Subject: wheeled base for small social robots

Hello,

We supply ready-to-fit running gear to firms that build small humanoid robots for classrooms and reception desks. They make the upper body and want to buy the rest: a self-contained wheeled base with its spine, battery and obstacle sensing. We expect to sell about 100 a year.

The upper body exists. It slides down over two upright 22 mm square posts, 58 mm apart fore and aft. The front one must end 558 mm above the floor and the rear one 542 mm. It weighs 3 kg, and we count all of that at the top of the front post. It draws 2.5 A continuously at 11.1 V nominal, and needs power and data leads at the top of the base.

The base has to pass between desks and turn on the spot: at most 380 mm wide and 320 mm long. It should weigh no more than 4 kg, so that a teacher can lift it. It runs indoors on dry, level floors, with joints and strips up to 2 mm high. We need 0.35 m/s fully loaded, and it must start and stop at 1 m/s² without tipping. It should run 45 minutes at full continuous load. The battery must come out with the upper body in place. Our charger gives 12.6 V and 2 A through a 5.5 x 2.1 mm plug.

Our customers' navigation software is written for the Slamtec RPLIDAR C1: 55.6 mm square, 110 g, four M2.5 threads on a 43 mm square, scan plane 29.8 mm above its seat. It needs a clear half circle ahead and at least 270 degrees in all.

Children will be near it. One emergency stop must cut the drives and the upper body, and survive a blow of 150 N with the palm.

The maker is a small 3D-printing and laser-cutting workshop. Its printers take 250 mm each way, and there will be no moulds.

Regards

The designer's answer:

**What a top-heavy load asks of the base**

With 3.6 kg allowed for the base and 3 kg above, the robot weighs 6.6 kg, or 65 N. The payload sits 558 mm up and 29 mm ahead of the middle, so braking from forward travel is the tipping case. If the tyres carry everything, each takes 32 N. The spine itself is lightly loaded, since the robot tips before a push can bend it.

**Wheels in the middle, casters at both ends**

Driving two wheels at one end, with a caster at the other, gives three contact points that always touch the floor. But in a body 290 mm long the far end would then swing through about 230 mm when it turns on the spot. I put the drive wheels on the middle line, with a caster 95 mm ahead and another 95 mm behind, so the body reaches only about 150 mm fore and aft of the turning centre.

Four contacts on a stiff frame need some give. Sprung casters would provide it, but each millimetre of spring travel would move the payload by up to 558/82 = 6.8 mm. The casters are therefore rigid and hang 2 mm clear of the floor until the soft tyres sag. Until then the robot can lean on one of them, which moves the top by up to 2 × 558/82 = 14 mm. The tyres keep their load and their grip. The floor plate lies between axle and casters, so its sheet is gauged to 5 ±0.3 mm.

The front caster trails 13 mm, so its roller stands at 95 − 13 = 82 mm. The restoring moment is 9.81 × (3 × 0.053 + 3.6 × 0.082) = 4.5 N m. With the base's own centre about 100 mm up, it tips at 4.5/(3 × 0.558 + 3.6 × 0.1) = 2.2 m/s², or just under 2 with the lean on unsagged tyres. The controller holds the ramp to 1 m/s².

**Torque and speed at the wheel**

Accelerating takes 6.6 × 1 × 0.062/2 = 0.2 N m a wheel. Climbing a 2 mm strip takes more: the lever is √(62² − 60²) = 15.6 mm, so 32 N needs 0.5 N m. A 37 mm gearmotor of 131:1 gives 0.9 N m rated and 2.2 N m at its current limit. It turns the wheel at 400 degrees a second under load, which on a 62 mm radius is 0.43 m/s. An 80 mm wheel on the same motor would reach only 0.28 m/s. I take a bought 124 x 58 mm truck wheel with a 12 mm hexagon, on a brass coupler.

There is no separate wheel bearing. At the shaft's flat, 35.5 mm inside the wheel's middle, bending gives 32 × 35.5/19 = 60 N/mm², or 120 with the flat's notch, against some 200 that plain steel bears in rotating bending. The gearbox bush carries the side load, and its wear stays open: the motor's maker has to state the load allowed there, and if it is too low, the wheel needs its own bearing.

Each motor is screwed to a bent bracket of 2 mm zinc-plated steel. A printed cradle holds the inner end of the can and slides into the base block. The cradle is ASA because the can may reach 70 °C, an estimate still to be tested. The rest of the printed pieces are PETG.

**A spine that weighs little**

The posts' outside size is given; material and wall are mine. Square tube with a 1.5 mm wall has 22² − 19² = 123 mm² of section. Both tubes together, 1012 mm long, weigh 0.34 kg in aluminium 6063 and 0.98 kg in steel. Steel would take the base past 4 kg.

Each tube stands 70 mm deep in a socket of the base block. Two M4 screws, 42 mm apart, draw its inner wall against the block, so a loose printed socket leaves no rattle. The loaded robot tips before a push at the top reaches 20 N in any direction, and 20 N would load the upper screw with 20 × (558 − 56)/42 = 239 N. At 0.4 N m the screw clamps with about 500 N.

**Keeping the bending out of the acrylic**

The floor is one laser-cut acrylic plate, to which block, motor brackets, casters and shell are bolted. Acrylic is brittle, so the printed base block spans from wheel to wheel: its outriggers stand on the plate beside the motor brackets and reach 100 mm out on each side. The same block holds the tubes, motor cradles, drive board and battery plug, which saves brackets and their alignment.

**A skin that fits the printer**

The shell is about 320 mm wide and 268 mm long. Neither the whole nor a half fits a 250 mm bed, so it is four quarters with 3 mm walls. Pegs align them, and eight screws through the floor plate and eight into the collar hold them together. They print upright, so the layers match on all four and on the drawer's face.

**Seeing past the spine**

The lidar sits 161 mm above the floor at the front, with its beam at 190.8 mm. Nothing stands ahead of it. Behind it the collar has a slot from 188 to 195 mm, broken by three narrow pillars. The front tube hides about 20 degrees; the rear pillar stands in that shadow, and each side pillar takes about 6. The shell curls in under the lidar's front screws, so the lidar is first screwed to a small shoe, and the shoe to the shell.

**Battery, stop and wiring**

Full load is 2 × 1.3 A for the drives, 2.5 A for the upper body, about 0.4 A for the 5 V supply and 0.1 A for the stop relay: 5.6 A. Three 18650 cells in series, 2.6 Ah, would last 28 minutes. Two strings in parallel, 5.2 Ah, last 56.

The battery sits in a drawer at the rear, on a dovetail rail over the caster. Two M3 screws from below lock it, and it plugs itself in as it slides home. The drawer's face carries the charging jack and the stop button. A relay on the drawer's left wall breaks the live lead between the battery's protection board and the drive board, so everything that moves lies behind it. With both drives at their limit and the arms jammed, 2 × 2.9 + 4 + 0.4 = 10.2 A or more can flow until the controller cuts the motors. The button's own 10 A contact could weld shut on that, so it only holds in the relay. The branches' resettable fuses trip at about twice their rating, together 2 × (3 + 3 + 4 + 0.75) = 21.5 A, and the relay can break 30 A. Its coil draws current even with the drawer out, so the button is pressed in before the drawer is stored. Ribs back its panel, and a blow passes through the drawer to the end of the rail.

The drive board stands upright behind the hatch and can be changed once the drawer is out. Battery, motors and upper body have different connector series, so none fits another's socket. Their power leads are tied to an arm above the board, clear of the shell's feet. The upper body's leads rise through a rubber grommet in the deck.

**Assembly and service**

The base block is fitted with inserts, plug and board, then bolted to the plate. Each drive is built on the bench and dropped in from above; four nuts underneath hold it. Rail, casters, tubes and wheels follow. The leads are plugged in and tied, and the deck holder slides down the tubes. The shell, with collar and lidar, is lowered over the spine and bolted from below. Drawer and deck go in last.

**Check against the brief**

- Upper body: posts 22 mm square, 58 mm apart, tops at 558 and 542 mm. Met on unloaded tyres, which sag by up to about 2 mm under load; the buyer has yet to say whether 556 and 540 mm will do then.
- Power at 2.5 A and data leads at the top: met, with a 4 A resettable fuse and a 10 A connector in the power lead.
- Payload, 3 kg: met for the spine, with 20 × 460/600 = 15 N/mm² at the upper screws' holes against 170 for 6063-T6, and for the casters, which bear 100 N each against 65 in all; the life of the gearbox bushes under the side load is to be tested.
- Width 380 mm: 343 over the tyres, met. Length 320 mm: about 290 over the stop knob and hanging leads, met.
- Mass 4 kg: 3.6 kg by estimate, to be weighed.
- Speed 0.35 m/s: 0.43 at 11.1 V, met. At 9 V the motor idles at 57 rpm, or 342 degrees a second; less 22 under load, that is 0.34 on sagged tyres, missed. A quicker gear or a higher cut-off voltage has to be chosen and tested.
- Starts and stops at 1 m/s²: it tips at about 2, met. The emergency stop is not ramped; how hard it brakes has to be worked out, and tested with the load on.
- Turning on the spot: met, with the drive wheels on the middle line.
- Strips of 2 mm: the tyres keep touching until one caster stands about 3.5 mm high. Grip on a strip is to be tested.
- Running time, 45 minutes: 56 from a new pack, met. At 80 % capacity, the usual end of life, it is 44.6, just missed, so an earlier change of pack has to be set by a test with an aged one.
- Battery out with the upper body on: met, as the drawer leaves through the hatch, though the screws are reached from underneath.
- Charger: met, with a matching jack for 3 A.
- Lidar: clear half circle ahead and about 320 degrees in all, once the hanging leads are plugged into the upper body. Met.
- Stop: its relay cuts drives and upper body up to 30 A, and their fuses trip at 21.5 A together, met. The 150 N blow is to be tested.
- Children near it: a push of 6 to 7 N at the top can tip it, not met.
- A hundred a year without moulds, on 250 mm beds: the widest print, the collar, is about 222 mm and no piece needs a mould of its own, met. Whether the printers manage a hundred sets has to be worked out from print times.

Some weak spots remain. A diagonal push of 6 to 7 N at the top of the spine tips the loaded robot. A child can easily push that hard, and even rollers at the very ends of the 320 mm would let it tip forward at 9.81 × (3 × 0.131 + 3.6 × 0.16)/0.558 = 17 N. So the base is not yet safe enough near children. Before release a wider and longer caster footing within the 320 mm has to be worked out, with room for the casters to swivel and for their screws beside drawer, drives and shell feet, and the push that it then withstands has to be tested. The model that follows doesn't have that footing yet. Since 17 N is still a child's push, the buyer must also be asked for a lighter or lower upper body, or more length. The manual calls for an adult beside the robot wherever children can reach it. Changing a gearmotor means taking off upper body, deck, battery drawer, shell and wheel, and cutting the cable tie. For the left one the deck holder must come off too, since it covers the motor's lead.

design.py (build123d, millimetres) builds the pieces and their assembly, and ends with product, the parts list, where each made piece names the folder of its shop programs. Its other words: bodies: what moves as one, the first standing still; joins: how the copies of a body hold; joints: a tree, each at 0 in the pose drawn; holds_by: the pair that keeps a setting, or hand, or load; stops: copies that meet at the end of a range; rolls: how it runs on the floor; cables: drawn only; order: each copy with the way it comes from, and how far; show: about six seconds of the product at work; along: threaded on before the wire is fixed; in_place: wound, tied or threaded where it sits; carries: the load of its use; yearly: how many are made in a year; spec: the ratings, loads, sizes and flows of such a product; drives: what moves each axis; tools: tool points with their payload. Part 1 of 3:

FILE: design.py
"""The lidar looks toward +y, the battery drawer toward -y."""
import functools
import math

from build123d import *


# Fasteners
M2_5_HOLE, M3_HOLE, M4_HOLE, ST3_5_HOLE = 2.9, 3.4, 4.5, 3.9
PILOT = 2.3  # for ST2.9 tapping screws in plastic
HEADS = {2.5: (5, 2.1), 2.9: (5.5, 2.4), 3: (5.6, 2.4), 3.5: (6.6, 2.9), 4: (8, 3.1)}  # ISO 7045 and ISO 7049: across, high
NUTS = {3: (5.5, 2.4), 4: (7, 3.2)}  # ISO 4032: across flats, high
WASHER, WAVE_T = (4.3, 9, 0.8), 0.5  # ISO 7089 M4, and DIN 137 M4 pressed flat
INSERT, STUD_D, STUD_L, CAP_HEAD = (5, 8), 4, 15, (7, 4)  # M4: heat-set insert (across, long), press-in stud, ISO 4762 head
NUT_PLAY, PRINT_PLAY, SLOT_PLAY, SLOT_FLARE, LEAD_IN = 0.2, 0.3, 0.4, 8, 0.8

# Floor plate; each hole of a list stands in every quarter of the plate, but those of SPARE_LARGE and SPARE_SMALL are only mirrored left and right
PLATE_Z, PLATE_T, PLATE_GAP = 34, 5, 2  # the sheet is gauged to 5 +-0.3, since it lies between the axle and the casters
FLOOR = PLATE_Z + PLATE_T
PLATE_END, PLATE_WAIST, PLATE_CORNER, PLATE_EAR, PLATE_EAR_R = 113, 107.5, (107, 100), (117, 72), 100
SHELL_SCREWS = [(83, 97), (93, 60)]
BLOCK_SCREWS = [(39, 30), (0, 67)]
BRACKET_SCREWS = [(66, 15), (90, 15)]
SPARE_SLOT, SPARE_BRACKET = 71, (79, 15)
SPARE_LARGE, SPARE_SMALL = [(0, 0), (29, 94)], [(50, 56), (68, 56), (50, -77), (68, -77)]
DRAWER_SCREW = (31, -58)

# Skin: control rows of the profile (z, half width, front, rear, fullness), from the rim up to the crease and on through the collar
RIM_Z, SEAT_Z, CEILING = 33, 161, 155
CREASE = (158, 123, 92, 96, 2.5)
BODY = [(RIM_Z, 131, 121, 121, 5), (47, 162, 139, 139, 4.3), (86, 159, 135, 135, 3.5), (118, 166, 136, 136, 3.1), (135, 171, 129, 129, 3.2), (152, 146, 116, 115, 3.8), CREASE]
NECK = [CREASE, (167, 111, 67, 84, 2.1), (197, 104, 53, 71, 2.1), (231, 108, 59, 72, 2.1)]
WALL, NECK_WALL = 3, 4
FAR = 200  # longer than any cut needs to be
ARCH_X, ARCH_Z, ARCH_R, COUPLER_SLOT = 111, 65, 67.5, 28
RECESS_W, RECESS_Y, RECESS_Z, RECESS_R, RECESS_DEPTH = 168, 29, 60, 25, 2
RECESS_BEVEL = (4, 1.9)  # along the skin, and down the step
PEDESTAL_Z, PEDESTAL_ROOM_Z, PEDESTAL_BLEND = 100, 114, 10
HATCH_W, HATCH_Z, HATCH_R, HATCH_GAP, HATCH_FRAME_Y = 114, 145, 3, 0.6, -100
NECK_BORE, OPENING, OPENING_Y = (107, 80), (86, 56), -6  # ovals over and in the shell's flange
NECK_GAP = 48  # the neck is open so wide behind the lidar
FOOT_W, FOOT_H, NUT_FLOOR = 14, 10, 3
LUG_W, LUG_L, PEG_D, PEG_HOLE, PEG_L, LAND_D = 12, 7, 5, 5.6, 5, 8
SEAM = 0.2  # the quarters meet on the lands round their pegs, and each wall stops so far short of the seam
CENTRE_LUGS = [(127, 80), (60, 151), (-72, 151), (-92, 151)]  # y, z on the centre seam
SIDE_LUGS = [(140, 141), (104, 112), (97, 151)]  # x, z on the side seam

# Collar
COLLAR_Z, COLLAR_H, SADDLE_R = 164.5, 51, 430
COLLAR_LAND = 1  # the lower rim ends in an upright land, not a feather edge
SLOT_H, SLOT_UNDER_BEAM, SIDE_PILLAR, REAR_PILLAR = 7, 3, 17, 20
COLLAR_SCREWS = [(46, 54), (88, 24), (88, -38), (46, -66)]
COLLAR_BOSS_D, COLLAR_BOSS_H, COLLAR_BOSS_BORE, COLLAR_LUG_Z = 10, 17, 10, 181
LEAD_NOTCH = (17, 9)  # passes the lidar's plug

# Lidar: Slamtec RPLIDAR C1, four M2.5 on a 43 mm square
LIDAR_Y, LIDAR_W, LIDAR_R, LIDAR_BASE_H, LIDAR_H, LIDAR_HEAD_D, LIDAR_PITCH, LIDAR_TAP = 101.5, 55.6, 7, 23, 41.3, 50, 43, 4
LIDAR_BEAM, LIDAR_LID = 29.8, 20  # over its seat: the scan plane, and the seam of the housing's lid
SLOT_Z = round(SEAT_Z + LIDAR_BEAM - SLOT_UNDER_BEAM)
LIDAR_WELL = 2  # the head's seat
SHOE_W, SHOE_R, SHOE_T, SHOE_H, SHOE_BAR, SHOE_SCREW_X, BRIDGE_T = 49, 2.7, 3, 7, 20, 13, 6  # the shoe under the lidar, and the bridge that it is screwed to
SHOE_Z = SEAT_Z - SHOE_H

# Spine and deck
TUBE, TUBE_WALL, TUBE_R, TUBE_Y, TUBE_Z = 22, 1.5, 0.8, 29, 44
FRONT_TUBE_L, REAR_TUBE_L = 514, 498
TUBE_BOLT_Z, TUBE_ACCESS, TUBE_SCREW_Z, TUBE_PILOT = (56, 98), 8, 150, 2.7
CORE_Y = TUBE_Y - TUBE / 2  # the faces of the base block that the tubes are drawn against
SOCKET = TUBE + 0.5
DECK_Z, DECK_T, DECK_Y, DECK_HALF, DECK_END_R = 183, 3, -7.5, (100, 58), 38
DECK_SCREW = (21, TUBE_Y)
DECK_SLOT, DECK_SLOT_X, DECK_SLOT_R = (48, 27), 4, 5
GROMMET, GROMMET_T, GROMMET_R, GROMMET_SLIT, GROMMET_GRIP = (68, 28), 3, 3, 1, 0.5
HARNESS = {"J5": (10.5, -5, 10), "J6": (3.5, 7, 7), "J7": (23, -9, 4.5), "J8": (16, 8.5, 6)}  # where each lead passes the grommet, and its diameter

# Base block and deck holder
BLOCK_FOOT_H, BLOCK_FOOT_R, TOWER_W, TOWER_Z = 7, 8, 32, 114
CHEEK_T, CHEEK_X, CHEEK_Z = 4.5, 58, 88
OUTRIGGER_X, OUTRIGGER_TIP = 100, 8
TONGUE_X, TONGUE_W, TONGUE_Y = 47, 6, 25
DUCT_W, DUCT_H = 12, 10
SLEEVE_WALL, SLEEVE_RELIEF, WEB_T, EAR_W, EAR_H = 3, 0.4, 6, 12, 8

# Drive board: it stands upright on the base block and faces the hatch
BOARD, BOARD_T, BOARD_R, BOARD_HOLE = (66, 90), 1.6, 3, 3.2
BOARD_X, BOARD_Y, BOARD_Z = 52, -41.5, 93  # the middle of its back
BOARD_SCREWS, BOARD_RESTS = [(x, y) for x in (-28, -2) for y in (-40, 40)], [(30, y) for y in (-40, -11, 15, 40)]
POST_H, POST_D, REST_D, BACK_T, BACK_WINDOW = 3, 7, 4, 4, (26, 50)
# Connector series: pitch, length past the end pins, width, socket's height, height when mated, pin, hole, rows
XH, VH = (2.5, 4.9, 5.8, 7, 11, 0.64, 0.95, 1), (3.96, 3.9, 8.5, 9, 16, 1.14, 1.7, 1)  # JST
MICRO_FIT, XT30 = (3, 6.65, 6.8, 9.9, 17.6, 0.64, 1.02, 2), (5, 5.2, 5.2, 10, 18, 1.5, 1.8, 1)  # Molex Micro-Fit 3.0, and Amass XT30
MICRO_FIT_PEGS, MICRO_FIT_CATCH, MICRO_FIT_LATCH = [(-6, -2.44), (6, -2.44)], 1.4, (3.5, 1)
XT30_WALL, XT30_CORNER, XT30_SHROUD, XT30_CUP = 0.6, 1.5, 6.5, (3.6, 4)
PLUGS = {  # series, ways, place on the board, angle; battery, motors and upper body have a series each, so that none fits another's socket
    "J1": (XT30, 2, (24, 17), 90), "J2": (MICRO_FIT, 6, (24, -3), 90), "J3": (MICRO_FIT, 6, (24, -29), 90), "J4": (XH, 5, (10, 32), 0),
    "J5": (VH, 2, (24, 29), 90), "J6": (XH, 4, (11, 16), 0), "J7": (XH, 3, (-3, 24), 0), "J8": (XH, 4, (11, 24), 0)}
DRIVER_ROWS, DRIVER_CHIP, DRIVER_PLACES = 12.7, (4.4, 5, 1.2), [(10.5, -5), (10.5, -31)]  # Pololu DRV8874 carriers, left and right
STRIP_PITCH, STRIP_WAYS, STRIP_PIN, STRIP_HOLE = 2.54, 7, 0.64, 1  # the two pin strips by which each is soldered in

# An arm of the base block reaches over the board; the leads of J1, J2, J3 and J5 are tied to it, inboard of the path of the shell's feet
ARM_X, ARM_END, ARM_W, ARM_T, ARM_GAP = 75, -61, 16, 4, 1
ARM_Z = BOARD_Z + BOARD[1] / 2 + ARM_GAP + ARM_T  # its top
TIE_Y, TIE_BAND, TIE_LOOP, TIE_R, TIE_HEAD = -56, (2.5, 1), (11, 7.5), 3, (3.5, 4.5, 4.5)  # band: wide, thick; loop: the bundle's width and height
BUNDLE = {"J5 plus": (-4, 1.5), "J5 minus": (-1, 1.5), "J1 plus": (1.75, 1.25), "J1 minus": (4.25, 1.25), "J3": (-2.25, 5.1), "J2": (2.25, 4.9)}  # each lead in the tie: across, and over the arm

# Drive: 37 mm gearmotor with six M3 on a 31 mm circle and a 6 mm shaft with a flat
AXLE_Z, MOTOR_X, MOTOR_RISE = 62, 101, 7
GEARBOX_D, GEARBOX_L, CAN_D, CAN_L, ENCODER_D, ENCODER_L = 37, 26.5, 35, 31, 34, 15
MOTOR_PCD, MOTOR_TAP, BOSS_D, BOSS_L = 31, 4, 12, 6
SHAFT_D, SHAFT_PLAY, SHAFT_FLAT, SHAFT_L = 6, 0.03, 2.5, 22
BRACKET_T, BRACKET_W, BRACKET_FOOT, BRACKET_BEND, BRACKET_CORNER, BRACKET_BORE = 2, 45, 42.5, 2, 3, 12.3
STABILISER_X, STABILISER_L, STABILISER_WALL, STABILISER_Z = 44, 13, 3, 78
STABILISER_W = CAN_D + 2 * STABILISER_WALL
COUPLER_X, COUPLER_L, COUPLER_AF, COUPLER_BORE_L = 108, 30, 11.9, 17  # for the wheel's 12 mm hexagon
SET_SCREWS, SET_SCREW_L = (4.5, 11), 4

# Wheel: 2.2 inch rim with a 12 mm hexagon, about its middle plane
WHEEL_X, TYRE_R, TYRE_W, LUG_H, LUG_COUNT, LUG_ARC, SHOULDER_R, TYRE_WALL = 143, AXLE_Z, 58, 2.5, 20, 13, 13, 3
RIB, RIB_R, RIB_H, RIB_LEAN = (5, 1.6), 41.5, 1, 15
RIM_W, RIM_LIP_R, RIM_SEAT_R, RIM_BORE_R, RIM_LIP, RIM_BEAD_R, SPOKES = 55, 30.5, 28, 25.5, 2, 1, 5
HUB_R, HUB_AF, HUB_SOCKET, HUB_WEB, HUB_FACE, HUB_BORE = 9, 12, 6, 3, 8, 10
HUB_SEAT = COUPLER_X + COUPLER_L - WHEEL_X

# Casters: one inch, plate holes 30 x 24
CASTER_Y, CASTER_PLATE, CASTER_PITCH, CASTER_T = 95, (38, 32), (30, 24), 1.2
RACE_D, RACE_H, KING_PIN, FORK_D, FORK_H, FORK_GAP = 28, 4, 6, 26, 2.5, 14
FORK_RINGS, ROLLER_CROWN, RIVET_ROUND, KING_PIN_DIMPLE = (6, 10), 1, 0.8, 0.3
TRAIL, ROLLER_D, ROLLER_W, ROLLER_PIN = 13, 25, 13, 4
TYRE_SAG = 2  # the casters meet the floor once the soft tyres have given this much, so the tyres carry the robot and grip
ROLLER_Z = TYRE_SAG + ROLLER_D / 2
ROLLER_DROP = PLATE_Z - ROLLER_Z

# Battery drawer
RAIL_Y, RAIL_W, RAIL_H, RAIL_FLANK, RAIL_FORK = (-112, -58), 41, 8, 4, (20, -77)
DRAWER_END, DRAWER_W, DRAWER_FLOOR, BOX_WALL, TOE_RELIEF = -52, 74, 50, 2.5, (9, 9.5)
BATTERY, BATTERY_Y, CELL_R = (56, 38, 70), -84.5, 9
BMS, BMS_Y = (56, 4, 45), -60
PACK_TOP = DRAWER_FLOOR + BATTERY[2]
PAD, PAD_SQUEEZE = (40, 9, 3), 1
LID_Z = PACK_TOP + PAD[2] - PAD_SQUEEZE
LID_T, LID_W, LID_SCREW, LID_BOSS = 4, 12, (33.5, -90), 8
FUSE, FUSE_OFFSET, FUSE_TAB, FUSE_PITCH = (26, 26, 12), (17.5, -2), (8, 2), 10  # the holder's body, and its middle from the hole in its tab
DIODE, DIODE_AT = (4, 12, 20), (-82, 92)  # y, z on the right wall
RELAY, RELAY_AT = (16, 23, 26), (-73, 108)  # y, z on the left wall
# Amass XT60 panel connectors: flange 34 x 16 with holes 25 apart, contacts 7.2 apart
XT60, XT60_PITCH, XT60_FLANGE, XT60_SCREWS, XT60_BACK, XT60_SHROUD, XT60_WALL = (8.2, 15.8), 7.2, (16, 34, 2.5), 25, 8, 7.5, 1
DOCK_X, DOCK_Y, DOCK_Z, DOCK_W, DOCK_H, DOCK_T, DOCK_SLACK = -42, -62, 68, 20, 48, 7, 0.5  # DOCK_Y: the drawer's face that carries the socket
PILLAR_Y = DOCK_Y + 2 * XT60_FLANGE[2] + XT60_SHROUD + DOCK_SLACK  # the base block's face that carries the plug
FACE_RIBS, FACE_RIB_T, FACE_RIB_ROOT, FACE_RIB_TIP = (47, 82), 3, -105, (55, -122)
PANEL_X, PANEL_Y, PANEL_Z, PANEL_TILT, PANEL_T, PANEL_PAD = 44.5, -132.5, 66, 6, 4, 22
STOP_THREAD, STOP_BEZEL, STOP_KNOB, STOP_SKIRT, STOP_H, STOP_TRAVEL, STOP_DEPTH = 16, 20, 24, 20, 19, 2, 34
JACK_THREAD, JACK_FLANGE, JACK_DEPTH, JACK_RING, CAP_T, CAP_DROP = 11, 13, 19, (8.5, 0.5), 1, 29

UP = (Align.CENTER, Align.CENTER, Align.MIN)
DOWN = (Align.CENTER, Align.CENTER, Align.MAX)


def mirrored(points, both=True):
    """The points with their mirror images left and right, and if both, front and rear too."""
    return sorted({(i * x, j * y) for x, y in points for i in (1, -1) for j in ((1, -1) if both else (1,))})


CASTER_SCREWS = mirrored([(CASTER_PITCH[0] / 2, CASTER_Y + side * CASTER_PITCH[1] / 2) for side in (1, -1)])
MOTOR_SCREWS = [(MOTOR_PCD / 2 * math.cos(math.radians(a)), MOTOR_RISE + MOTOR_PCD / 2 * math.sin(math.radians(a))) for a in range(0, 360, 60)]
LIDAR_SCREWS = mirrored([(LIDAR_PITCH / 2, LIDAR_PITCH / 2)])
SHOE_SCREWS = mirrored([(SHOE_SCREW_X, 0)])
DOCK_SCREWS = mirrored([(0, XT60_SCREWS / 2)])


def panel(side):
    """The drawer's face at the stop button (-1) or the jack (1); z points out of it and y up."""
    tilt = math.radians(PANEL_TILT)
    return Plane((side * PANEL_X, PANEL_Y, PANEL_Z), x_dir=(1, 0, 0), z_dir=(0, -math.cos(tilt), -math.sin(tilt)))


def board_plane(z=0):
    """The drive board's back, for a piece that stands z over the floor; its own z points at the hatch."""
    return Plane((BOARD_X, BOARD_Y, BOARD_Z - z), x_dir=(1, 0, 0), z_dir=(0, -1, 0))


def dock(on_drawer, z=0):
    """The seat of the battery connector's flange on the drawer or on the base block; its own z points at the other half."""
    return Plane((DOCK_X, DOCK_Y if on_drawer else PILLAR_Y, DOCK_Z - z), x_dir=(1, 0, 0), z_dir=(0, 1 if on_drawer else -1, 0))


# ---------------------------------------------------------------- the skin

def row_at(rows, u):
    """The row at u (0 to 1) on the Bezier curve of the control rows."""
    last = len(rows) - 1
    return [sum(math.comb(last, i) * u ** i * (1 - u) ** (last - i) * row[k] for i, row in enumerate(rows)) for k in range(5)]


def row_inside(rows, u, depth):
    """The row at u, moved square to the skin by depth."""
    here, ahead = row_at(rows, u), row_at(rows, u + 0.001)
    leans = [math.atan2(here[k] - ahead[k], ahead[0] - here[0]) for k in (1, 2, 3)]
    drop = depth * math.sin(sum(leans) / 3)
    return [here[0] - drop, *(r - (depth - drop * math.sin(lean)) / math.cos(lean) for r, lean in zip(here[1:4], leans)), here[4]]


def section(z, width, front, rear, fullness, whole):
    """A level outline of the skin, from the front round the right side: half of it, or the whole."""
    step, count = math.pi / 16, 32 if whole else 16
    points = []
    for k in range(count + 1):
        across, along = math.sin(k * step), math.cos(k * step)
        reach = (abs(across) ** fullness + abs(along) ** fullness) ** (-1 / fullness)
        points.append(Vector(width * across * reach, (front - rear) / 2 + (front + rear) / 2 * along * reach, z))
    ways = [Vector(width * step, 0, 0), Vector(width * step * (1 if whole else -1), 0, 0)]
    curve = Edge.make_spline(points, ways, parameters=list(range(count + 1)), scale=False)
    return Face(Wire([curve] if whole else [curve, Edge.make_line(points[-1], points[0])]))


@functools.cache
def skin(neck=False, depth=0, whole=False):
    """The body or the neck as a solid; with depth, the room that far inside it, which runs past the open end."""
    rows, count = (NECK, 8) if neck else (BODY, 12)
    first, last = (0, 1) if not depth else (0, 1.04) if neck else (-0.12, 1)
    with BuildPart() as body:
        loft([section(*row_inside(rows, first + (last - first) * k / count, depth), whole) for k in range(count + 1)])
    return body.part


@functools.cache
def body_room(whole):
    """The room inside the body's wall; at the rim, the wall's inner edge is cut square."""
    _, *reaches, fullness = BODY[0]
    with BuildPart() as room:
        add(skin(depth=WALL, whole=whole))
        extrude(section(RIM_Z + 2 * WALL, *(reach - WALL for reach in reaches), fullness, whole), amount=3 * WALL, dir=(0, 0, -1))
    return room.part


@functools.cache
def above_saddle(z):
    """All that lies over a rim of the collar, which is at z in front and behind and rises toward the sides."""
    with BuildPart() as room:
        with BuildSketch(Plane.XZ):
            with Locations((0, z + SADDLE_R)):
                Circle(SADDLE_R)
        extrude(amount=FAR, both=True)
    return room.part


@functools.cache
def arch(radius, top, x):
    """A round-headed opening that runs from x out through the right side."""
    with BuildPart() as room:
        with BuildSketch(Plane.YZ.offset(x)):
            with Locations((0, top)):
                Circle(radius)
                Rectangle(2 * radius, FAR, align=(Align.CENTER, Align.MAX))
        extrude(amount=FAR - x)
    return room.part


@functools.cache
def doorway(width, top, radius, y, way):
    """An opening with round upper corners that runs from y out through the front (1) or the rear (-1)."""
    with BuildPart() as room:
        with BuildSketch(Plane.XZ.offset(-y)):
            with Locations((0, top)):
                RectangleRounded(width, FAR, radius, align=(Align.CENTER, Align.MAX))
        extrude(amount=-way * FAR)
    return room.part


@functools.cache
def nut_slot(size, length):
    """A slot into which a nut slides from +x to be glued, with its floor at z = 0; it widens toward its mouth."""
    flats, height = NUTS[size][0] + NUT_PLAY, NUTS[size][1] + SLOT_PLAY
    with BuildPart() as slot:
        with BuildSketch():
            RegularPolygon(flats / 2, 6, major_radius=False)
            throat = flats / 2
            mouth = throat + (length - throat) * math.tan(math.radians(SLOT_FLARE))
            Polygon((0, -throat), (throat, -throat), (length, -mouth), (length, mouth), (throat, throat), (0, throat), align=None)
        extrude(amount=height)
    return slot.part


@functools.cache
def lidar_room():
    """What the lidar takes out of neck and collar."""
    with BuildPart() as room:
        with BuildSketch(Plane.XY.offset(SEAT_Z)):
            with Locations((0, LIDAR_Y)):
                RectangleRounded(LIDAR_W + 2 * PRINT_PLAY, LIDAR_W + 2 * PRINT_PLAY, LIDAR_R)
        extrude(amount=LIDAR_BASE_H)
    return room.part


@functools.cache
def shell_room():
    """The hollow of the right half of the shell, less the feet, lugs and frames that stand in it."""
    with BuildPart() as backing:
        add(doorway(RECESS_W + 4 * WALL, RECESS_Z + 2 * WALL, RECESS_R + 2 * WALL, RECESS_Y, 1))
        add(skin(depth=WALL + RECESS_DEPTH), mode=Mode.SUBTRACT)
        with BuildSketch(Plane.XY.offset(FLOOR)):  # it stays clear of the floor plate
            with Locations((0, PLATE_GAP)):
                add(outlined(plate_outline()))
        extrude(amount=FAR, dir=(0, 0, -1), mode=Mode.SUBTRACT)
    with BuildPart() as room:
        add(body_room(whole=False))
        with BuildSketch(Plane.XY.offset(PEDESTAL_ROOM_Z)):  # under the lidar's seat
            with Locations((0, LIDAR_Y)):
                RectangleRounded(LIDAR_W - 2 * WALL, LIDAR_W - 2 * WALL, LIDAR_R - WALL)
            split(bisect_by=Plane.YZ)
        extrude(amount=SEAT_Z - PEDESTAL_ROOM_Z)
        split(bisect_by=Plane.XY.offset(CEILING), keep=Keep.BOTTOM)
        with Locations((0, LIDAR_Y, SHOE_Z - BRIDGE_T)):  # bridge for the lidar's shoe
            Box(LIDAR_W + 2 * WALL, SHOE_BAR, SEAT_Z - SHOE_Z + BRIDGE_T, align=UP, mode=Mode.SUBTRACT)
        add(backing.part, mode=Mode.SUBTRACT)
        add(arch(ARCH_R + WALL, ARCH_Z, ARCH_X - WALL), mode=Mode.SUBTRACT)  # wheel house
        with Locations((0, HATCH_FRAME_Y, FLOOR)):  # frame of the hatch
            Box(HATCH_W + 2 * WALL, FAR, FAR, align=(Align.CENTER, Align.MAX, Align.MIN), mode=Mode.SUBTRACT)
        (end_x, end_y), (side_x, side_y) = SHELL_SCREWS
        with BuildSketch(Plane.XY.offset(FLOOR)):  # feet
            for way in (1, -1):
                with Locations((end_x, way * (end_y + FOOT_W))):
                    RectangleRounded(FOOT_W, 3 * FOOT_W, 2)
                with Locations((side_x + FOOT_W / 2, way * side_y)):
                    RectangleRounded(2 * FOOT_W, FOOT_W, 2)
        extrude(amount=FOOT_H, mode=Mode.SUBTRACT)
        with BuildSketch(Plane.YZ):  # lugs of the seams
            with Locations(*CENTRE_LUGS):
                Rectangle(LUG_W, LUG_W)
        extrude(amount=LUG_L, both=True, mode=Mode.SUBTRACT)
        with BuildSketch(Plane.XZ):
            with Locations(*SIDE_LUGS):
                Circle(LUG_W / 2)
        extrude(amount=LUG_L, both=True, mode=Mode.SUBTRACT)
    return room.part


def recessed_body():
    """The right half of the body, with the shallow recess under its nose; a bevel blends the recess into the skin."""
    with BuildPart() as recess:
        add(doorway(RECESS_W, RECESS_Z, RECESS_R, RECESS_Y, 1))
        add(skin(depth=RECESS_DEPTH), mode=Mode.SUBTRACT)
    with BuildPart() as body:
        add(skin())
        add(recess.part, mode=Mode.SUBTRACT)
        outside = body.faces().filter_by(GeomType.BSPLINE).sort_by(SortBy.AREA)[-1]
        step = body.faces().filter_by(lambda f: f.area < RECESS_W * RECESS_DEPTH).edges()
        chamfer([edge for edge in outside.edges() if edge in step], *RECESS_BEVEL, reference=outside)
    return body.part


@functools.cache
def shell_half():
    """The right half of the white shell."""
    with BuildPart() as half:
        add(recessed_body())
        with BuildSketch(Plane.XY.offset(PEDESTAL_Z)):  # pedestal of the lidar
            with Locations((0, LIDAR_Y + LIDAR_W / 2)):
                Rectangle(LIDAR_W / 2, LIDAR_W + LIDAR_R, align=(Align.MIN, Align.MAX))
            fillet(vertices().group_by(Axis.Y)[-1].sort_by(Axis.X)[-1], LIDAR_R)
        extrude(amount=SEAT_Z + LIDAR_BEAM - PEDESTAL_Z)
        fillet(half.edges(Select.NEW).filter_by(GeomType.BSPLINE).filter_by(lambda e: e.center().X > 1), PEDESTAL_BLEND)
        split(bisect_by=Plane.XY.offset(SEAT_Z), keep=Keep.BOTTOM)
        add(skin(neck=True))
        add(above_saddle(COLLAR_Z - PRINT_PLAY), mode=Mode.SUBTRACT)
        add(lidar_room(), mode=Mode.SUBTRACT)
        add(shell_room(), mode=Mode.SUBTRACT)
        with BuildSketch(Plane.XY.offset(SEAT_Z)):  # the neck's inside stands upright on the flange
            with Locations((0, OPENING_Y)):
                Ellipse(*NECK_BORE)
        extrude(amount=COLLAR_H, mode=Mode.SUBTRACT)
        with Locations((0, LIDAR_Y - LIDAR_W / 2, SEAT_Z)):  # and ends square on each side of the lidar
            Box(NECK_GAP, 2 * LIDAR_R, LIDAR_BASE_H, align=UP, mode=Mode.SUBTRACT)
        add(arch(ARCH_R, ARCH_Z, ARCH_X), mode=Mode.SUBTRACT)
        add(arch(COUPLER_SLOT / 2, AXLE_Z, MOTOR_X), mode=Mode.SUBTRACT)
        add(doorway(HATCH_W, HATCH_Z, HATCH_R, HATCH_FRAME_Y + WALL, -1), mode=Mode.SUBTRACT)
        with BuildSketch(Plane.XY.offset(CEILING)):  # the flange's opening, and holes for the collar
            with Locations((0, OPENING_Y)):
                Ellipse(*OPENING)
            with Locations(*COLLAR_SCREWS):
                Circle(M3_HOLE / 2)
        extrude(amount=SEAT_Z - CEILING, mode=Mode.SUBTRACT)
        with BuildSketch(Plane.XY.offset(SHOE_Z)):  # pocket for the lidar's shoe
            with Locations((0, LIDAR_Y)):
                RectangleRounded(SHOE_W + 2 * PRINT_PLAY, SHOE_W + 2 * PRINT_PLAY, SHOE_R + PRINT_PLAY)
        extrude(amount=SHOE_H, mode=Mode.SUBTRACT)
        with Locations((SHOE_SCREW_X, LIDAR_Y, SHOE_Z)):
            Cylinder(M3_HOLE / 2, BRIDGE_T, align=DOWN, mode=Mode.SUBTRACT)
        for x, y, angle in foot_nuts():
            with Locations((x, y, FLOOR)):
                Cylinder(M4_HOLE / 2, FOOT_H, align=UP, mode=Mode.SUBTRACT)
            with Locations(Location((x, y, FLOOR + NUT_FLOOR), angle)):
                add(nut_slot(4, FOOT_W / 2), mode=Mode.SUBTRACT)
    return half.part


def foot_nuts():
    """The right half's feet, and the way that each nut's slot opens."""
    (end_x, end_y), (side_x, side_y) = SHELL_SCREWS
    return [(end_x, end_y, -90), (end_x, -end_y, 90), (side_x, side_y, 180), (side_x, -side_y, 180)]


def shell_quarter(front, right):
    """Right quarters carry the pegs of the centre seam, front quarters those of the side seam."""
    way = 1 if front else -1
    with BuildPart() as quarter:
        add(shell_half())
        with Locations((SEAM, way * SEAM)):
            Box(FAR, FAR, 2 * FAR, align=(Align.MIN, Align.MIN if front else Align.MAX, Align.MIN), mode=Mode.INTERSECT)
        for seam, lugs, pegged, out in ((Plane.YZ, [p for p in CENTRE_LUGS if p[0] * way > 0], right, -1), (Plane.XZ, SIDE_LUGS, front, 1)):
            with BuildSketch(seam):  # lands
                with Locations(*lugs):
                    Circle(LAND_D / 2)
            extrude(amount=-out * 2 * SEAM * (way if seam == Plane.XZ else 1))
            with BuildSketch(seam):
                with Locations(*lugs):
                    Circle((PEG_D if pegged else PEG_HOLE) / 2)
            if pegged:
                extrude(amount=out * PEG_L)
                chamfer(quarter.faces(Select.LAST).filter_by(GeomType.PLANE).filter_by(lambda f: f.area < PEG_D ** 2).edges(), 0.6)
            else:
                extrude(amount=PEG_L + 0.5, mode=Mode.SUBTRACT)
        if not right:
            mirror(about=Plane.YZ, mode=Mode.REPLACE)
    return quarter.part


def make_shell_front_right():
    return shell_quarter(front=True, right=True)


def make_shell_front_left():
    return shell_quarter(front=True, right=False)


def make_shell_rear_right():
    return shell_quarter(front=False, right=True)


def make_shell_rear_left():
    return shell_quarter(front=False, right=False)


def collar_nuts():
    """The collar's bosses, and the way that each nut's slot opens."""
    return [(x, y, (180 if x > 0 else 0) if abs(x) > abs(y) else -math.copysign(90, y)) for x, y in mirrored(COLLAR_SCREWS, both=False)]


def make_collar():
    with BuildPart() as room:
        add(skin(neck=True, depth=NECK_WALL, whole=True))
        with BuildSketch(Plane.XY.offset(COLLAR_LUG_Z)):  # webs from the bosses to the wall
            with Locations(*[Location((x, y), angle) for x, y, angle in collar_nuts()]):
                with Locations((-COLLAR_BOSS_D, 0)):
                    Rectangle(2 * COLLAR_BOSS_D, COLLAR_BOSS_D - 2)
        extrude(amount=SEAT_Z - COLLAR_LUG_Z, mode=Mode.SUBTRACT)
    with BuildPart() as collar:
        add(skin(neck=True, whole=True))
        add(above_saddle(COLLAR_Z + COLLAR_LAND), mode=Mode.INTERSECT)
        add(above_saddle(COLLAR_Z + COLLAR_H), mode=Mode.SUBTRACT)
        add(room.part, mode=Mode.SUBTRACT)
        add([Solid.extrude(face, (0, 0, -COLLAR_LAND)) for face in collar.faces().filter_by(GeomType.CYLINDER).filter_by(lambda f: f.bounding_box().min.Z < SLOT_Z)])
        with BuildSketch(Plane.XY.offset(SLOT_Z)):  # the slot for the lidar's beam, between three pillars
            Rectangle(2 * FAR, 2 * FAR)
            Rectangle(2 * FAR, SIDE_PILLAR, mode=Mode.SUBTRACT)
            Rectangle(REAR_PILLAR, FAR, align=(Align.CENTER, Align.MAX), mode=Mode.SUBTRACT)
        extrude(amount=SLOT_H, mode=Mode.SUBTRACT)
        add(lidar_room(), mode=Mode.SUBTRACT)
        with Locations((0, LIDAR_Y - LIDAR_W / 2, SEAT_Z)):
            Box(LEAD_NOTCH[0], LIDAR_W, LEAD_NOTCH[1], align=UP, mode=Mode.SUBTRACT)
        with Locations(*[Location((x, y, SEAT_Z), angle) for x, y, angle in collar_nuts()]):
            Cylinder(COLLAR_BOSS_D / 2, COLLAR_BOSS_H, align=UP)
            Cylinder(M3_HOLE / 2, COLLAR_BOSS_BORE, align=UP, mode=Mode.SUBTRACT)
            with Locations((0, 0, NUT_FLOOR)):
                add(nut_slot(3, COLLAR_BOSS_D), mode=Mode.SUBTRACT)
    return collar.part


# ---------------------------------------------------------------- the frame

def plate_outline():
    """The floor plate's edge, clockwise from the front right corner: corners, with the radius of the arc that leads to each."""
    (corner_x, corner_y), (ear_x, ear_y) = PLATE_CORNER, PLATE_EAR
    crown = PLATE_END - corner_y
    radius = round((corner_x ** 2 + crown ** 2) / (2 * crown), 3)
    side = [(corner_x, corner_y, radius), (ear_x, ear_y, PLATE_EAR_R), (PLATE_WAIST, ear_y, 0), (PLATE_WAIST, -ear_y, 0), (ear_x, -ear_y, 0), (corner_x, -corner_y, PLATE_EAR_R)]
    return side + [(-x, -y, r) for x, y, r in side]


def plate_holes():
    """The floor plate's round holes, by diameter."""
    return {
        M4_HOLE: mirrored(SHELL_SCREWS + BLOCK_SCREWS + BRACKET_SCREWS[1:] + [SPARE_BRACKET]) + CASTER_SCREWS + mirrored(SPARE_LARGE, both=False),
        M3_HOLE: mirrored(SPARE_SMALL + [DRAWER_SCREW], both=False)}


PLATE_SLOTS, PLATE_SLOT_L = mirrored([((BRACKET_SCREWS[0][0] + SPARE_SLOT) / 2, BRACKET_SCREWS[0][1])]), SPARE_SLOT - BRACKET_SCREWS[0][0]  # two holes that touch are one slot


def outlined(corners):
    """The face inside corners (x, y, radius of the clockwise arc that leads there, or 0)."""
    with BuildSketch() as sketch:
        with BuildLine():
            for (x0, y0, _), (x1, y1, radius) in zip(corners[-1:] + corners, corners):
                RadiusArc((x0, y0), (x1, y1), radius) if radius else Line((x0, y0), (x1, y1))
        make_face()
    return sketch.sketch


def make_floor_plate():
    with BuildPart() as plate:
        with BuildSketch():
            add(outlined(plate_outline()))
            for diameter, places in plate_holes().items():
                with Locations(*places):
                    Circle(diameter / 2, mode=Mode.SUBTRACT)
            with Locations(*PLATE_SLOTS):
                SlotCenterToCenter(PLATE_SLOT_L, M4_HOLE, mode=Mode.SUBTRACT)
        extrude(amount=PLATE_T, dir=(0, 0, 1))
    return plate.part


def tube_way(z, depth):
    """The sockets of both tubes, from z down, with their lead-ins; all their play lies away from the core."""
    places = mirrored([(0, CORE_Y + SOCKET / 2)])
    with BuildPart() as ways:
        with Locations(*[(x, y, z) for x, y in places]):
            Box(SOCKET, SOCKET, depth, align=DOWN)
        with BuildSketch(Plane.XY.offset(z - 1)):
            with Locations(*places):
                Rectangle(SOCKET, SOCKET)
        extrude(amount=1, taper=-40)
    return ways.part


@functools.cache
def dock_holes():
    """Window and pilot holes under the flange of a battery connector; the window lets the connector find its mate."""
    with BuildPart() as holes:
        Box(*(side + 2 * DOCK_SLACK for side in XT60), DOCK_T, align=DOWN)
        with Locations(*DOCK_SCREWS):
            Cylinder(PILOT / 2, DOCK_T, align=DOWN)
    return holes.part


def make_base_block():
    """Takes both tubes, the motors' stabilisers in grooves that are open at the top, the drive board with its leads, and the battery plug; it stands on z = 0."""
    channel, height, cheek = STABILISER_W + 2 * PRINT_PLAY, TOWER_Z - FLOOR, CHEEK_Z - FLOOR
    (wing_x, wing_y), (_, toe_y) = BLOCK_SCREWS
    back_y, back_end, back_top = BOARD_Y + POST_H, BOARD_X + BOARD[0] / 2, BOARD_Z + BOARD[1] / 2 - FLOOR
    with BuildPart() as outrigger:
        with BuildSketch(Plane.XZ.offset(-wing_y)):
            Polygon((CHEEK_X, 0), (OUTRIGGER_X, 0), (OUTRIGGER_X, OUTRIGGER_TIP), (CHEEK_X, cheek), align=None)
        extrude(amount=wing_y - BRACKET_W / 2 - PRINT_PLAY)
        chamfer(outrigger.faces().sort_by(Axis.Y)[0].edges().sort_by(SortBy.LENGTH)[-1], LEAD_IN)
        mirror(about=Plane.YZ)
        mirror(about=Plane.XZ)
    with BuildPart() as arm:
        with BuildSketch(Plane.XY.offset(ARM_Z - FLOOR)):
            with Locations((ARM_X, back_y + BACK_T)):
                Rectangle(ARM_W, back_y + BACK_T - ARM_END, align=(Align.CENTER, Align.MAX))
            fillet(vertices().group_by(Axis.Y)[0], 2)
            with Locations((ARM_X, TIE_Y)):  # a waist keeps the tie in its place
                with GridLocations(TIE_LOOP[0] + ARM_W, 0, 2, 1):
                    Rectangle(ARM_W, TIE_BAND[0] + 2 * SLOT_PLAY, mode=Mode.SUBTRACT)
        extrude(amount=-ARM_T)
        with Locations((ARM_X, back_y, back_top)):
            Box(ARM_W, BACK_T, ARM_GAP, align=(Align.CENTER, Align.MIN, Align.MIN))
        ends = arm.faces().sort_by(Axis.Z)[-1].edges().filter_by(Axis.X).sort_by(Axis.Y)
        chamfer([ends[0], ends[-1]], LEAD_IN)  # where the leads run on and off
    with BuildPart() as block:
        with BuildSketch():  # foot
            Polygon((CHEEK_X, wing_y), (wing_x, wing_y + BLOCK_FOOT_R + 2), (TOWER_W / 2, TUBE_Y + TOWER_W / 2 + 3), (0, toe_y), (0, 0), (CHEEK_X, 0), align=None)
            mirror(about=Plane.YZ)
            mirror(about=Plane.XZ)
            SlotCenterToCenter(2 * toe_y, 2 * BLOCK_FOOT_R, rotation=90)
        extrude(amount=BLOCK_FOOT_H, dir=(0, 0, 1))
        with BuildSketch():  # cheeks beside the motors, thickened round their grooves
            Rectangle(2 * CHEEK_X, channel + 2 * CHEEK_T)
            with Locations(*mirrored([((CHEEK_X + STABILISER_X) / 2, 0)])):
                Rectangle(CHEEK_X - STABILISER_X, 2 * wing_y)
        extrude(amount=cheek)
        with BuildSketch():  # tower
            RectangleRounded(TOWER_W, 2 * TUBE_Y + TOWER_W, 3)
        extrude(amount=height)
        with Locations(*mirrored([(TOWER_W / 2 + CHEEK_X / 2, 0)])):
            Box(CHEEK_X, channel, height, align=UP, mode=Mode.SUBTRACT)
        add(outrigger.part)  # they stand on the plate beside the brackets, so that the block, not the acrylic, spans from wheel to wheel
        with Locations((TOWER_W / 2, back_y)):  # the board's back wall, on two webs
            Box(back_end - TOWER_W / 2, BACK_T, back_top, align=Align.MIN)
        add(arm.part)
        for x, top in ((CHEEK_X, cheek), (back_end, OUTRIGGER_TIP)):
            with Locations((x, back_y)):
                Box(BACK_T, -back_y - wing_y, top, align=(Align.MAX, Align.MIN, Align.MIN))
        with BuildSketch(board_plane(FLOOR).offset(-POST_H)):  # a pointed window lets air at the board's back
            with Locations((BOARD_SCREWS[0][0] / 2, 0)):
                (wide, high) = (side / 2 for side in BACK_WINDOW)
                Polygon((-wide, -high), (wide, -high), (wide, high - wide), (0, high), (-wide, high - wide), align=None)
        extrude(amount=-BACK_T, mode=Mode.SUBTRACT)
        with Locations(board_plane(FLOOR)):
            with Locations(*BOARD_RESTS):
                Cylinder(REST_D / 2, POST_H, align=DOWN)
            with Locations(*BOARD_SCREWS):
                Cylinder(POST_D / 2, POST_H, align=DOWN)
                Cylinder(PILOT / 2, POST_H + BACK_T, align=DOWN, mode=Mode.SUBTRACT)
        with BuildSketch():  # pillar for the battery plug, on a web to the cheek
            with Locations((DOCK_X + DOCK_W / 2, PILLAR_Y)):
                Rectangle(DOCK_X + DOCK_W / 2 + CHEEK_X, DOCK_T, align=(Align.MAX, Align.MIN))
            with Locations((-CHEEK_X, PILLAR_Y)):
                Rectangle(DOCK_T, -PILLAR_Y - wing_y, align=Align.MIN)
        extrude(amount=DOCK_H)
        with Locations(dock(on_drawer=False, z=FLOOR)):
            add(dock_holes(), mode=Mode.SUBTRACT)
        with BuildSketch(Plane.XY.offset(cheek - 1)) as grooves:
            with Locations(*mirrored([(TONGUE_X + TONGUE_W / 2, 0)])):
                Rectangle(TONGUE_W + 2 * PRINT_PLAY, 2 * (TONGUE_Y + PRINT_PLAY))
        extrude(amount=1, taper=-40, mode=Mode.SUBTRACT)  # lead-in
        extrude(grooves.sketch, amount=-height, mode=Mode.SUBTRACT)
        add(tube_way(height, TOWER_Z - TUBE_Z), mode=Mode.SUBTRACT)
        with BuildSketch(Plane.XY.offset(height)):  # lightening well between the tubes
            RectangleRounded(TUBE, DUCT_W - 2, 3)
        extrude(amount=-height, mode=Mode.SUBTRACT)
        with Locations((0, 0, height)):  # duct for the leads that cross the tower; the deck holder covers it
            Box(TOWER_W, DUCT_W, DUCT_H, align=DOWN, mode=Mode.SUBTRACT)
        with Locations(*[Plane((0, way * CORE_Y, z - FLOOR), z_dir=(0, way, 0)) for way in (1, -1) for z in TUBE_BOLT_Z]):
            Cylinder(INSERT[0] / 2, INSERT[1] + 1.5, align=DOWN, mode=Mode.SUBTRACT)
            Cylinder(TUBE_ACCESS / 2, TOWER_W, align=UP, mode=Mode.SUBTRACT)
        with Locations(*mirrored(BLOCK_SCREWS)):
            Cylinder(M4_HOLE / 2, BLOCK_FOOT_H, align=UP, mode=Mode.SUBTRACT)
            with Locations((0, 0, NUT_FLOOR)):
                add(nut_well(4, BLOCK_FOOT_H - NUT_FLOOR), mode=Mode.SUBTRACT)
    return block.part


@functools.cache
def nut_well(size, depth):
    with BuildPart() as well:
        with BuildSketch():
            RegularPolygon((NUTS[size][0] + NUT_PLAY) / 2, 6, major_radius=False)
        extrude(amount=depth)
        extrude(well.faces().sort_by(Axis.Z)[-1].moved(Pos(0, 0, -LEAD_IN / 2)), amount=LEAD_IN / 2, taper=-40)  # lead-in
    return well.part


def tube(length, way):
    """In front (1) or behind (-1). Two screws pass through its outer wall, and their heads draw its inner wall against the base block."""
    # The edges of both ends and of the holes are brushed and broken 0.3 before the coat; they are drawn sharp
    with BuildPart() as part:
        with BuildSketch():
            RectangleRounded(TUBE, TUBE, TUBE_R)
            Rectangle(TUBE - 2 * TUBE_WALL, TUBE - 2 * TUBE_WALL, mode=Mode.SUBTRACT)
        extrude(amount=length)
        with Locations(*[Plane((0, 0, z - TUBE_Z), z_dir=(0, way, 0)) for z in TUBE_BOLT_Z]):
            Cylinder(M4_HOLE / 2, TUBE, align=DOWN, mode=Mode.SUBTRACT)
            Cylinder(TUBE_ACCESS / 2, TUBE, align=UP, mode=Mode.SUBTRACT)
        with Locations(Plane.YZ.offset(-TUBE / 2)):
            with Locations((0, TUBE_SCREW_Z - TUBE_Z)):
                Cylinder(TUBE_PILOT / 2, TUBE / 2, align=UP, mode=Mode.SUBTRACT)
    return part.part


def make_front_tube():
    return tube(FRONT_TUBE_L, 1)


def make_rear_tube():
    return tube(REAR_TUBE_L, -1)


def make_deck_holder():
    """Two sleeves with ears for the deck, joined by a web; it stands on z = 0."""
    height, sleeve, ear_x = DECK_Z - TOWER_Z, SOCKET + 2 * SLEEVE_WALL, DECK_SCREW[0] + EAR_W / 2
    with BuildPart() as holder:
        Box(sleeve, 2 * TUBE_Y, WEB_T, align=UP)
        with BuildSketch():
            with Locations((0, TUBE_Y), (0, -TUBE_Y)):
                RectangleRounded(sleeve, sleeve, 2)
        extrude(amount=height)
        with BuildSketch(Plane.XZ.offset(TUBE_Y), Plane.XZ.offset(-TUBE_Y)):  # ears, on gussets of 45 degrees
            Polygon((-ear_x, height), (-ear_x, height - EAR_H), (0, height - EAR_H - ear_x), (ear_x, height - EAR_H), (ear_x, height), align=None)
        extrude(amount=EAR_W / 2, both=True)
        with Locations(*mirrored([(0, TUBE_Y + SLEEVE_RELIEF / 2)])):  # the tubes' inner walls locate it, and their outer walls stand free
            Box(SOCKET, SOCKET + SLEEVE_RELIEF, height, align=UP, mode=Mode.SUBTRACT)
        chamfer(holder.edges(Select.LAST).group_by(Axis.Z)[0], LEAD_IN)
        with BuildSketch(Plane.YZ):
            with Locations(*mirrored([(TUBE_Y, TUBE_SCREW_Z - TOWER_Z)], both=False)):
                Circle(ST3_5_HOLE / 2)
        extrude(amount=-sleeve, mode=Mode.SUBTRACT)
        for x, y in mirrored([DECK_SCREW]):
            with Locations(Location((x, y, height), 0 if x > 0 else 180)):
                Cylinder(M3_HOLE / 2, EAR_H + 1, align=DOWN, mode=Mode.SUBTRACT)
                with Locations((0, 0, -NUT_FLOOR - NUTS[3][1] - SLOT_PLAY)):
                    add(nut_slot(3, EAR_W), mode=Mode.SUBTRACT)
    return holder.part


def deck_outline():
    """An oval of four arcs, clockwise."""
    (long, short), end = DECK_HALF, DECK_END_R
    centre = long - end
    side = (centre ** 2 + short ** 2 - end ** 2) / (2 * (short - end))
    x, y = centre * side / (side - end), (side - short) * end / (side - end)
    return [(x, DECK_Y + y, side), (x, DECK_Y - y, end), (-x, DECK_Y - y, side), (-x, DECK_Y + y, end)]

def make_deck():
    with BuildPart() as deck:
        with BuildSketch():
            add(outlined(deck_outline()))
            with Locations((0, TUBE_Y), (0, -TUBE_Y)):
                RectangleRounded(SOCKET + PRINT_PLAY, SOCKET + PRINT_PLAY, TUBE_R, mode=Mode.SUBTRACT)
            with Locations((DECK_SLOT_X, 0)):
                RectangleRounded(*DECK_SLOT, DECK_SLOT_R, mode=Mode.SUBTRACT)
            with Locations(*mirrored([DECK_SCREW])):
                Circle(M3_HOLE / 2, mode=Mode.SUBTRACT)
        extrude(amount=DECK_T, dir=(0, 0, 1))
    return deck.part


def make_grommet():
    """A rubber sheet under the deck's opening; it grips each lead, and a slit lets its plug through."""
    with BuildPart() as grommet:
        with BuildSketch():
            with Locations((DECK_SLOT_X, 0)):
                RectangleRounded(*GROMMET, GROMMET_R)
            for x, y, diameter in HARNESS.values():
                with Locations((x, y)):
                    Circle((diameter - GROMMET_GRIP) / 2, mode=Mode.SUBTRACT)
                    Rectangle(GROMMET_SLIT, GROMMET[1], align=(Align.CENTER, Align.MIN if y > 0 else Align.MAX), mode=Mode.SUBTRACT)
        extrude(amount=GROMMET_T)
    return grommet.part


def make_drive_board():
    with BuildPart() as board:
        with BuildSketch():
            RectangleRounded(*BOARD, BOARD_R)
            with Locations(*BOARD_SCREWS):
                Circle(BOARD_HOLE / 2, mode=Mode.SUBTRACT)
            for series, ways, at, angle in PLUGS.values():
                pitch, *_, hole, rows = series
                with Locations(Location(at, angle)):
                    with GridLocations(pitch, pitch, ways // rows, rows):
                        Circle(hole / 2, mode=Mode.SUBTRACT)
                    if series == MICRO_FIT:
                        with Locations(*MICRO_FIT_PEGS):
                            Circle(hole / 2, mode=Mode.SUBTRACT)
            with Locations(*DRIVER_PLACES):
                with GridLocations(DRIVER_ROWS, STRIP_PITCH, 2, STRIP_WAYS):
                    Circle(STRIP_HOLE / 2, mode=Mode.SUBTRACT)
        extrude(amount=BOARD_T)
    return board.part


def make_motor_driver():
    length = STRIP_WAYS * STRIP_PITCH
    with BuildPart() as driver:
        with GridLocations(DRIVER_ROWS, 0, 2, 1):
            Box(STRIP_PITCH, length, STRIP_PITCH, align=UP)
        with Locations((0, 0, STRIP_PITCH)):
            Box(DRIVER_ROWS + STRIP_PITCH, length, BOARD_T, align=UP)
            with Locations((0, 0, BOARD_T)):
                Box(*DRIVER_CHIP, align=UP)
        with GridLocations(DRIVER_ROWS, STRIP_PITCH, 2, STRIP_WAYS):
            Box(STRIP_PIN, STRIP_PIN, 2 * BOARD_T, align=DOWN)
    return driver.part


def make_socket(series, ways):
    pitch, ends, width, height, _, pin, _, rows = series
    length = pitch * (ways // rows - 1) + ends
    with BuildPart() as socket:
        Box(length, width, height, align=UP)
        with Locations((0, 0, 2)):
            Box(length - 1.6, width - 1.6, height, align=UP, mode=Mode.SUBTRACT)
            with Locations((0, width / 2)):  # keyway
                Box(1.6, width, height, align=UP, mode=Mode.SUBTRACT)
        with GridLocations(pitch, pitch, ways // rows, rows):  # legs
            Box(pin, pin, 2 * BOARD_T, align=DOWN)
        if series == MICRO_FIT:  # locating pegs, and the ramp for the plug's latch
            with Locations(*MICRO_FIT_PEGS):
                Cylinder(pin / 2, 2 * BOARD_T, align=DOWN)
            with BuildSketch(Plane.YZ):
                with Locations((-width / 2, height)):
                    Polygon((0, 0), (-MICRO_FIT_CATCH, -2 * MICRO_FIT_CATCH), (0, -2 * MICRO_FIT_CATCH), align=None)
            extrude(amount=MICRO_FIT_CATCH / 2, both=True)
    return socket.part


def make_plug(series, ways):
    pitch, ends, width, height, mated, _, _, rows = series
    length = pitch * (ways // rows - 1) + ends
    with BuildPart() as plug:
        with Locations((0, 0, 2)):
            Box(length - 1.6, width - 1.6, mated - 2, align=UP)
            with Locations((0, width / 4)):  # key
                Box(1.4, width / 2, mated - 2, align=UP)
        with Locations((0, 0, mated)):  # grip
            Box(length, width, 1.5, align=DOWN)
        if series == MICRO_FIT:
            (wide, thick), reach = MICRO_FIT_LATCH, width / 2 + MICRO_FIT_CATCH
            with Locations((0, -reach, mated)):
                Box(wide, thick, mated - height + 3 * MICRO_FIT_CATCH, align=(Align.CENTER, Align.MAX, Align.MAX))
            with Locations((0, -reach, (height + mated) / 2)):
                Box(wide, reach, thick, align=(Align.CENTER, Align.MIN, Align.CENTER))
    return plug.part


def xt30_section(depth):
    """The housing's section, so far inside its faces; two cut corners at the minus end key it."""
    pitch, ends, width, *_ = XT30
    with BuildSketch() as outline:
        Rectangle(pitch + ends - 2 * depth, width - 2 * depth)
        chamfer(vertices().group_by(Axis.X)[0], XT30_CORNER - depth / 2)
    return outline.sketch


def make_inlet_socket():
    """The half with the pins."""
    pitch, _, _, height, _, pin, _, _ = XT30
    with BuildPart() as socket:
        extrude(xt30_section(0), amount=height)
        with BuildSketch(Plane.XY.offset(height)):
            add(xt30_section(XT30_WALL))
        extrude(amount=-XT30_SHROUD, mode=Mode.SUBTRACT)
        with GridLocations(pitch, 0, 2, 1):  # legs
            Cylinder(pin / 2, 2 * BOARD_T, align=DOWN)
    return socket.part


def make_inlet_plug():
    """The half with the sleeves, on the battery's lead; its solder cups are covered with heat-shrink tube."""
    (pitch, _, _, height, mated, *_), (cup_d, cup_l) = XT30, XT30_CUP
    with BuildPart() as plug:
        with BuildSketch(Plane.XY.offset(height)):
            add(xt30_section(XT30_WALL))
        extrude(amount=-XT30_SHROUD)
        chamfer(plug.faces().sort_by(Axis.Z)[0].edges(), LEAD_IN / 2)
        with BuildSketch(Plane.XY.offset(height)):
            add(xt30_section(0))
        extrude(amount=mated - cup_l - height)
        with Locations((0, 0, mated)):
            with GridLocations(pitch, 0, 2, 1):
                Cylinder(cup_d / 2, cup_l, align=DOWN)
    return plug.part


def make_cable_tie():
    """Drawn tight round the bundle and the arm, whose top is at z = 0; its tail is cut off."""
    (wide, thick), (across, high) = TIE_BAND, TIE_LOOP
    with BuildPart() as tie:
        for grow, mode in ((thick, Mode.ADD), (0, Mode.SUBTRACT)):
            with BuildSketch(Plane.XZ):
                with Locations((0, (high - ARM_T) / 2)):
                    Rectangle(across + 2 * grow, high + ARM_T + 2 * grow)
                fillet(vertices().group_by(Axis.Y)[-1], TIE_R + grow)
                if grow:
                    fillet(vertices().group_by(Axis.Y)[0], grow)
            extrude(amount=wide / 2, both=True, mode=mode)
        with Locations((-across / 2, 0, PRINT_PLAY)):  # the head lies inboard
            Box(*TIE_HEAD, align=(Align.MAX, Align.CENTER, Align.MIN))
    return tie.part


# ---------------------------------------------------------------- the drive; its origin is where the shaft leaves the gearbox, along +x

def make_gearmotor():
    with BuildPart() as motor:
        x = 0
        for diameter, length in ((GEARBOX_D, GEARBOX_L), (CAN_D, CAN_L), (ENCODER_D, ENCODER_L)):
            with BuildSketch(Plane.YZ.offset(x)):
                with Locations((0, MOTOR_RISE)):
                    Circle(diameter / 2)
            extrude(amount=-length)
            x -= length
        fillet(motor.edges().sort_by(Axis.X)[0], 1.5)
        with Locations(Plane.YZ):
            Cylinder(BOSS_D / 2, BOSS_L, align=UP)
            Cylinder((SHAFT_D + SHAFT_PLAY) / 2, 2 * BOSS_L, mode=Mode.SUBTRACT)
            with Locations(*MOTOR_SCREWS):
                Cylinder(3 / 2, MOTOR_TAP, align=DOWN, mode=Mode.SUBTRACT)
        chamfer(motor.faces().sort_by(Axis.X)[-1].outer_wire().edges(), 0.5)
    return motor.part


def make_motor_shaft():
    with BuildPart() as shaft:
        with BuildSketch(Plane.YZ.offset(-BOSS_L)):
            Circle((SHAFT_D - SHAFT_PLAY) / 2)
        extrude(amount=BOSS_L + SHAFT_L)
        chamfer(shaft.edges().sort_by(Axis.X)[-1], 0.4)
        with Locations((BOSS_L + 0.5, 0, SHAFT_FLAT)):
            Box(SHAFT_L, SHAFT_D, SHAFT_D, align=(Align.MIN, Align.CENTER, Align.MIN), mode=Mode.SUBTRACT)
    return shaft.part


def make_motor_bracket():
    drop = AXLE_Z - FLOOR
    with BuildPart() as bracket:
        with BuildSketch(Plane.XZ):
            with Locations((BRACKET_T, -drop)):
                Rectangle(BRACKET_FOOT + BRACKET_T, BRACKET_T, align=(Align.MAX, Align.MIN))
                Rectangle(BRACKET_T, drop + MOTOR_RISE, align=(Align.MAX, Align.MIN))
            fillet(vertices().sort_by_distance((0, BRACKET_T - drop))[0], BRACKET_BEND)
            fillet(vertices().sort_by_distance((BRACKET_T, -drop))[0], BRACKET_BEND + BRACKET_T)
        extrude(amount=BRACKET_W / 2, both=True)
        fillet(bracket.edges().filter_by(Axis.Z).group_by(Axis.X)[0], BRACKET_CORNER)
        with Locations(Plane.YZ):
            with Locations((0, MOTOR_RISE)):
                Cylinder(BRACKET_W / 2, BRACKET_T, align=UP)
            Hole(BRACKET_BORE / 2)
            with Locations(*MOTOR_SCREWS):
                Hole(M3_HOLE / 2)
        with Locations(*[(x - MOTOR_X, side * y, -drop) for x, y in BRACKET_SCREWS for side in (1, -1)]):  # for the press-in studs
            Cylinder(STUD_D / 2, BRACKET_T, align=UP, mode=Mode.SUBTRACT)
    return bracket.part


def make_stabiliser():
    """A short cradle under the end of the motor's can, with tongues that slide in the base block. It is open above, for the motor's lead and its heat."""
    drop, height = AXLE_Z - FLOOR, STABILISER_Z - FLOOR
    with BuildPart() as stabiliser:
        with Locations((STABILISER_X - MOTOR_X, 0, -drop)):
            Box(STABILISER_L, STABILISER_W, height, align=(Align.MIN, Align.CENTER, Align.MIN))
        with Locations((TONGUE_X - MOTOR_X, 0, -drop)):
            Box(TONGUE_W, 2 * TONGUE_Y, height, align=(Align.MIN, Align.CENTER, Align.MIN))
        with Locations(Plane.YZ):
            with Locations((0, MOTOR_RISE)):
                Hole(CAN_D / 2 + PRINT_PLAY, FAR)
        chamfer(stabiliser.faces().sort_by(Axis.X)[-1].edges().filter_by(GeomType.CIRCLE), 0.6)
    return stabiliser.part


def make_coupler():
    """From the motor's end at z = 0 to the wheel's end; the set screws come from -y."""
    with BuildPart() as coupler:
        with BuildSketch():
            RegularPolygon(COUPLER_AF / 2, 6, major_radius=False)
        extrude(amount=COUPLER_L)
        chamfer(coupler.edges().filter_by(Plane.XY), 0.6)
        Hole(4 / 2)
        Cylinder(SHAFT_D / 2, COUPLER_BORE_L, align=UP, mode=Mode.SUBTRACT)
        chamfer(coupler.faces().sort_by(Axis.Z)[0].inner_wires()[0].edges(), 0.4)
        with BuildSketch(Plane.XZ):
            with Locations(*[(0, z) for z in SET_SCREWS]):
                Circle(4 / 2)
        extrude(amount=COUPLER_AF, mode=Mode.SUBTRACT)
    return coupler.part


def tyre_section(depth):
    """Half a section through the tyre, so far under the tops of its lugs."""
    with BuildSketch() as sketch:
        half, crown, bead = TYRE_W / 2 - depth, TYRE_R - depth, RIM_W / 2 - RIM_LIP - max(depth - LUG_H, 0)
        Polygon((RIM_SEAT_R, -bead), (RIM_LIP_R + 0.5, -bead), (RIM_LIP_R + 8, -half), (crown, 2 - half), (crown, half - 2), (RIM_LIP_R + 8, half), (RIM_LIP_R + 0.5, bead), (RIM_SEAT_R, bead), align=None)
        fillet(vertices().group_by(Axis.X)[-1], SHOULDER_R + LUG_H - depth)
    return sketch.sketch


def make_tyre():
    """About z; long and short shoulder lugs in turn, and two staggered rows of blocks between them."""
    pitch = 360 / LUG_COUNT
    lugs = []
    for inner, start in ((TYRE_R - 17, 12), (TYRE_R - 11, 15)):
        with BuildPart() as lug:
            with BuildSketch(Plane.XZ):
                add(tyre_section(0))
                with Locations((inner, start)):
                    Rectangle(TYRE_R, TYRE_W, align=(Align.MIN, Align.MIN), mode=Mode.INTERSECT)
            revolve(axis=Axis.Z, revolution_arc=LUG_ARC)
        lugs.append(lug.part)
    with BuildPart() as block:
        with BuildSketch(Plane.YZ.offset(TYRE_R - 2 * LUG_H)):
            Polygon((-7, 1), (3, 1), (7, 5), (7, 10), (-2, 10), (-7, 6), align=None)
        extrude(amount=3 * LUG_H)
        Cylinder(TYRE_R, TYRE_W, rotation=(0, 0, 180), mode=Mode.INTERSECT)
    with BuildPart() as tyre:
        with BuildSketch(Plane.XZ):
            add(tyre_section(LUG_H))
        revolve(axis=Axis.Z)
        for lug, count, start in ((lugs[0], LUG_COUNT // 2, 2), (lugs[1], LUG_COUNT // 2, 2 + pitch), (block.part, LUG_COUNT, 0)):
            with Locations(Rot(0, 0, 0), Rot(180, 0, pitch / 2 + 1)):
                with PolarLocations(0, count, start):
                    add(lug)
        with BuildSketch():  # ribs on both side walls, leaning toward each other in pairs
            for start, lean in ((0, RIB_LEAN), (pitch / 2, -RIB_LEAN)):
                with PolarLocations(RIB_R, LUG_COUNT, start):
                    Rectangle(*RIB, rotation=lean)
        extrude(amount=TYRE_W / 2 - LUG_H + RIB_H, both=True)
        with BuildSketch(Plane.XZ):
            add(tyre_section(LUG_H + TYRE_WALL))
        revolve(axis=Axis.Z, mode=Mode.SUBTRACT)
    return tyre.part
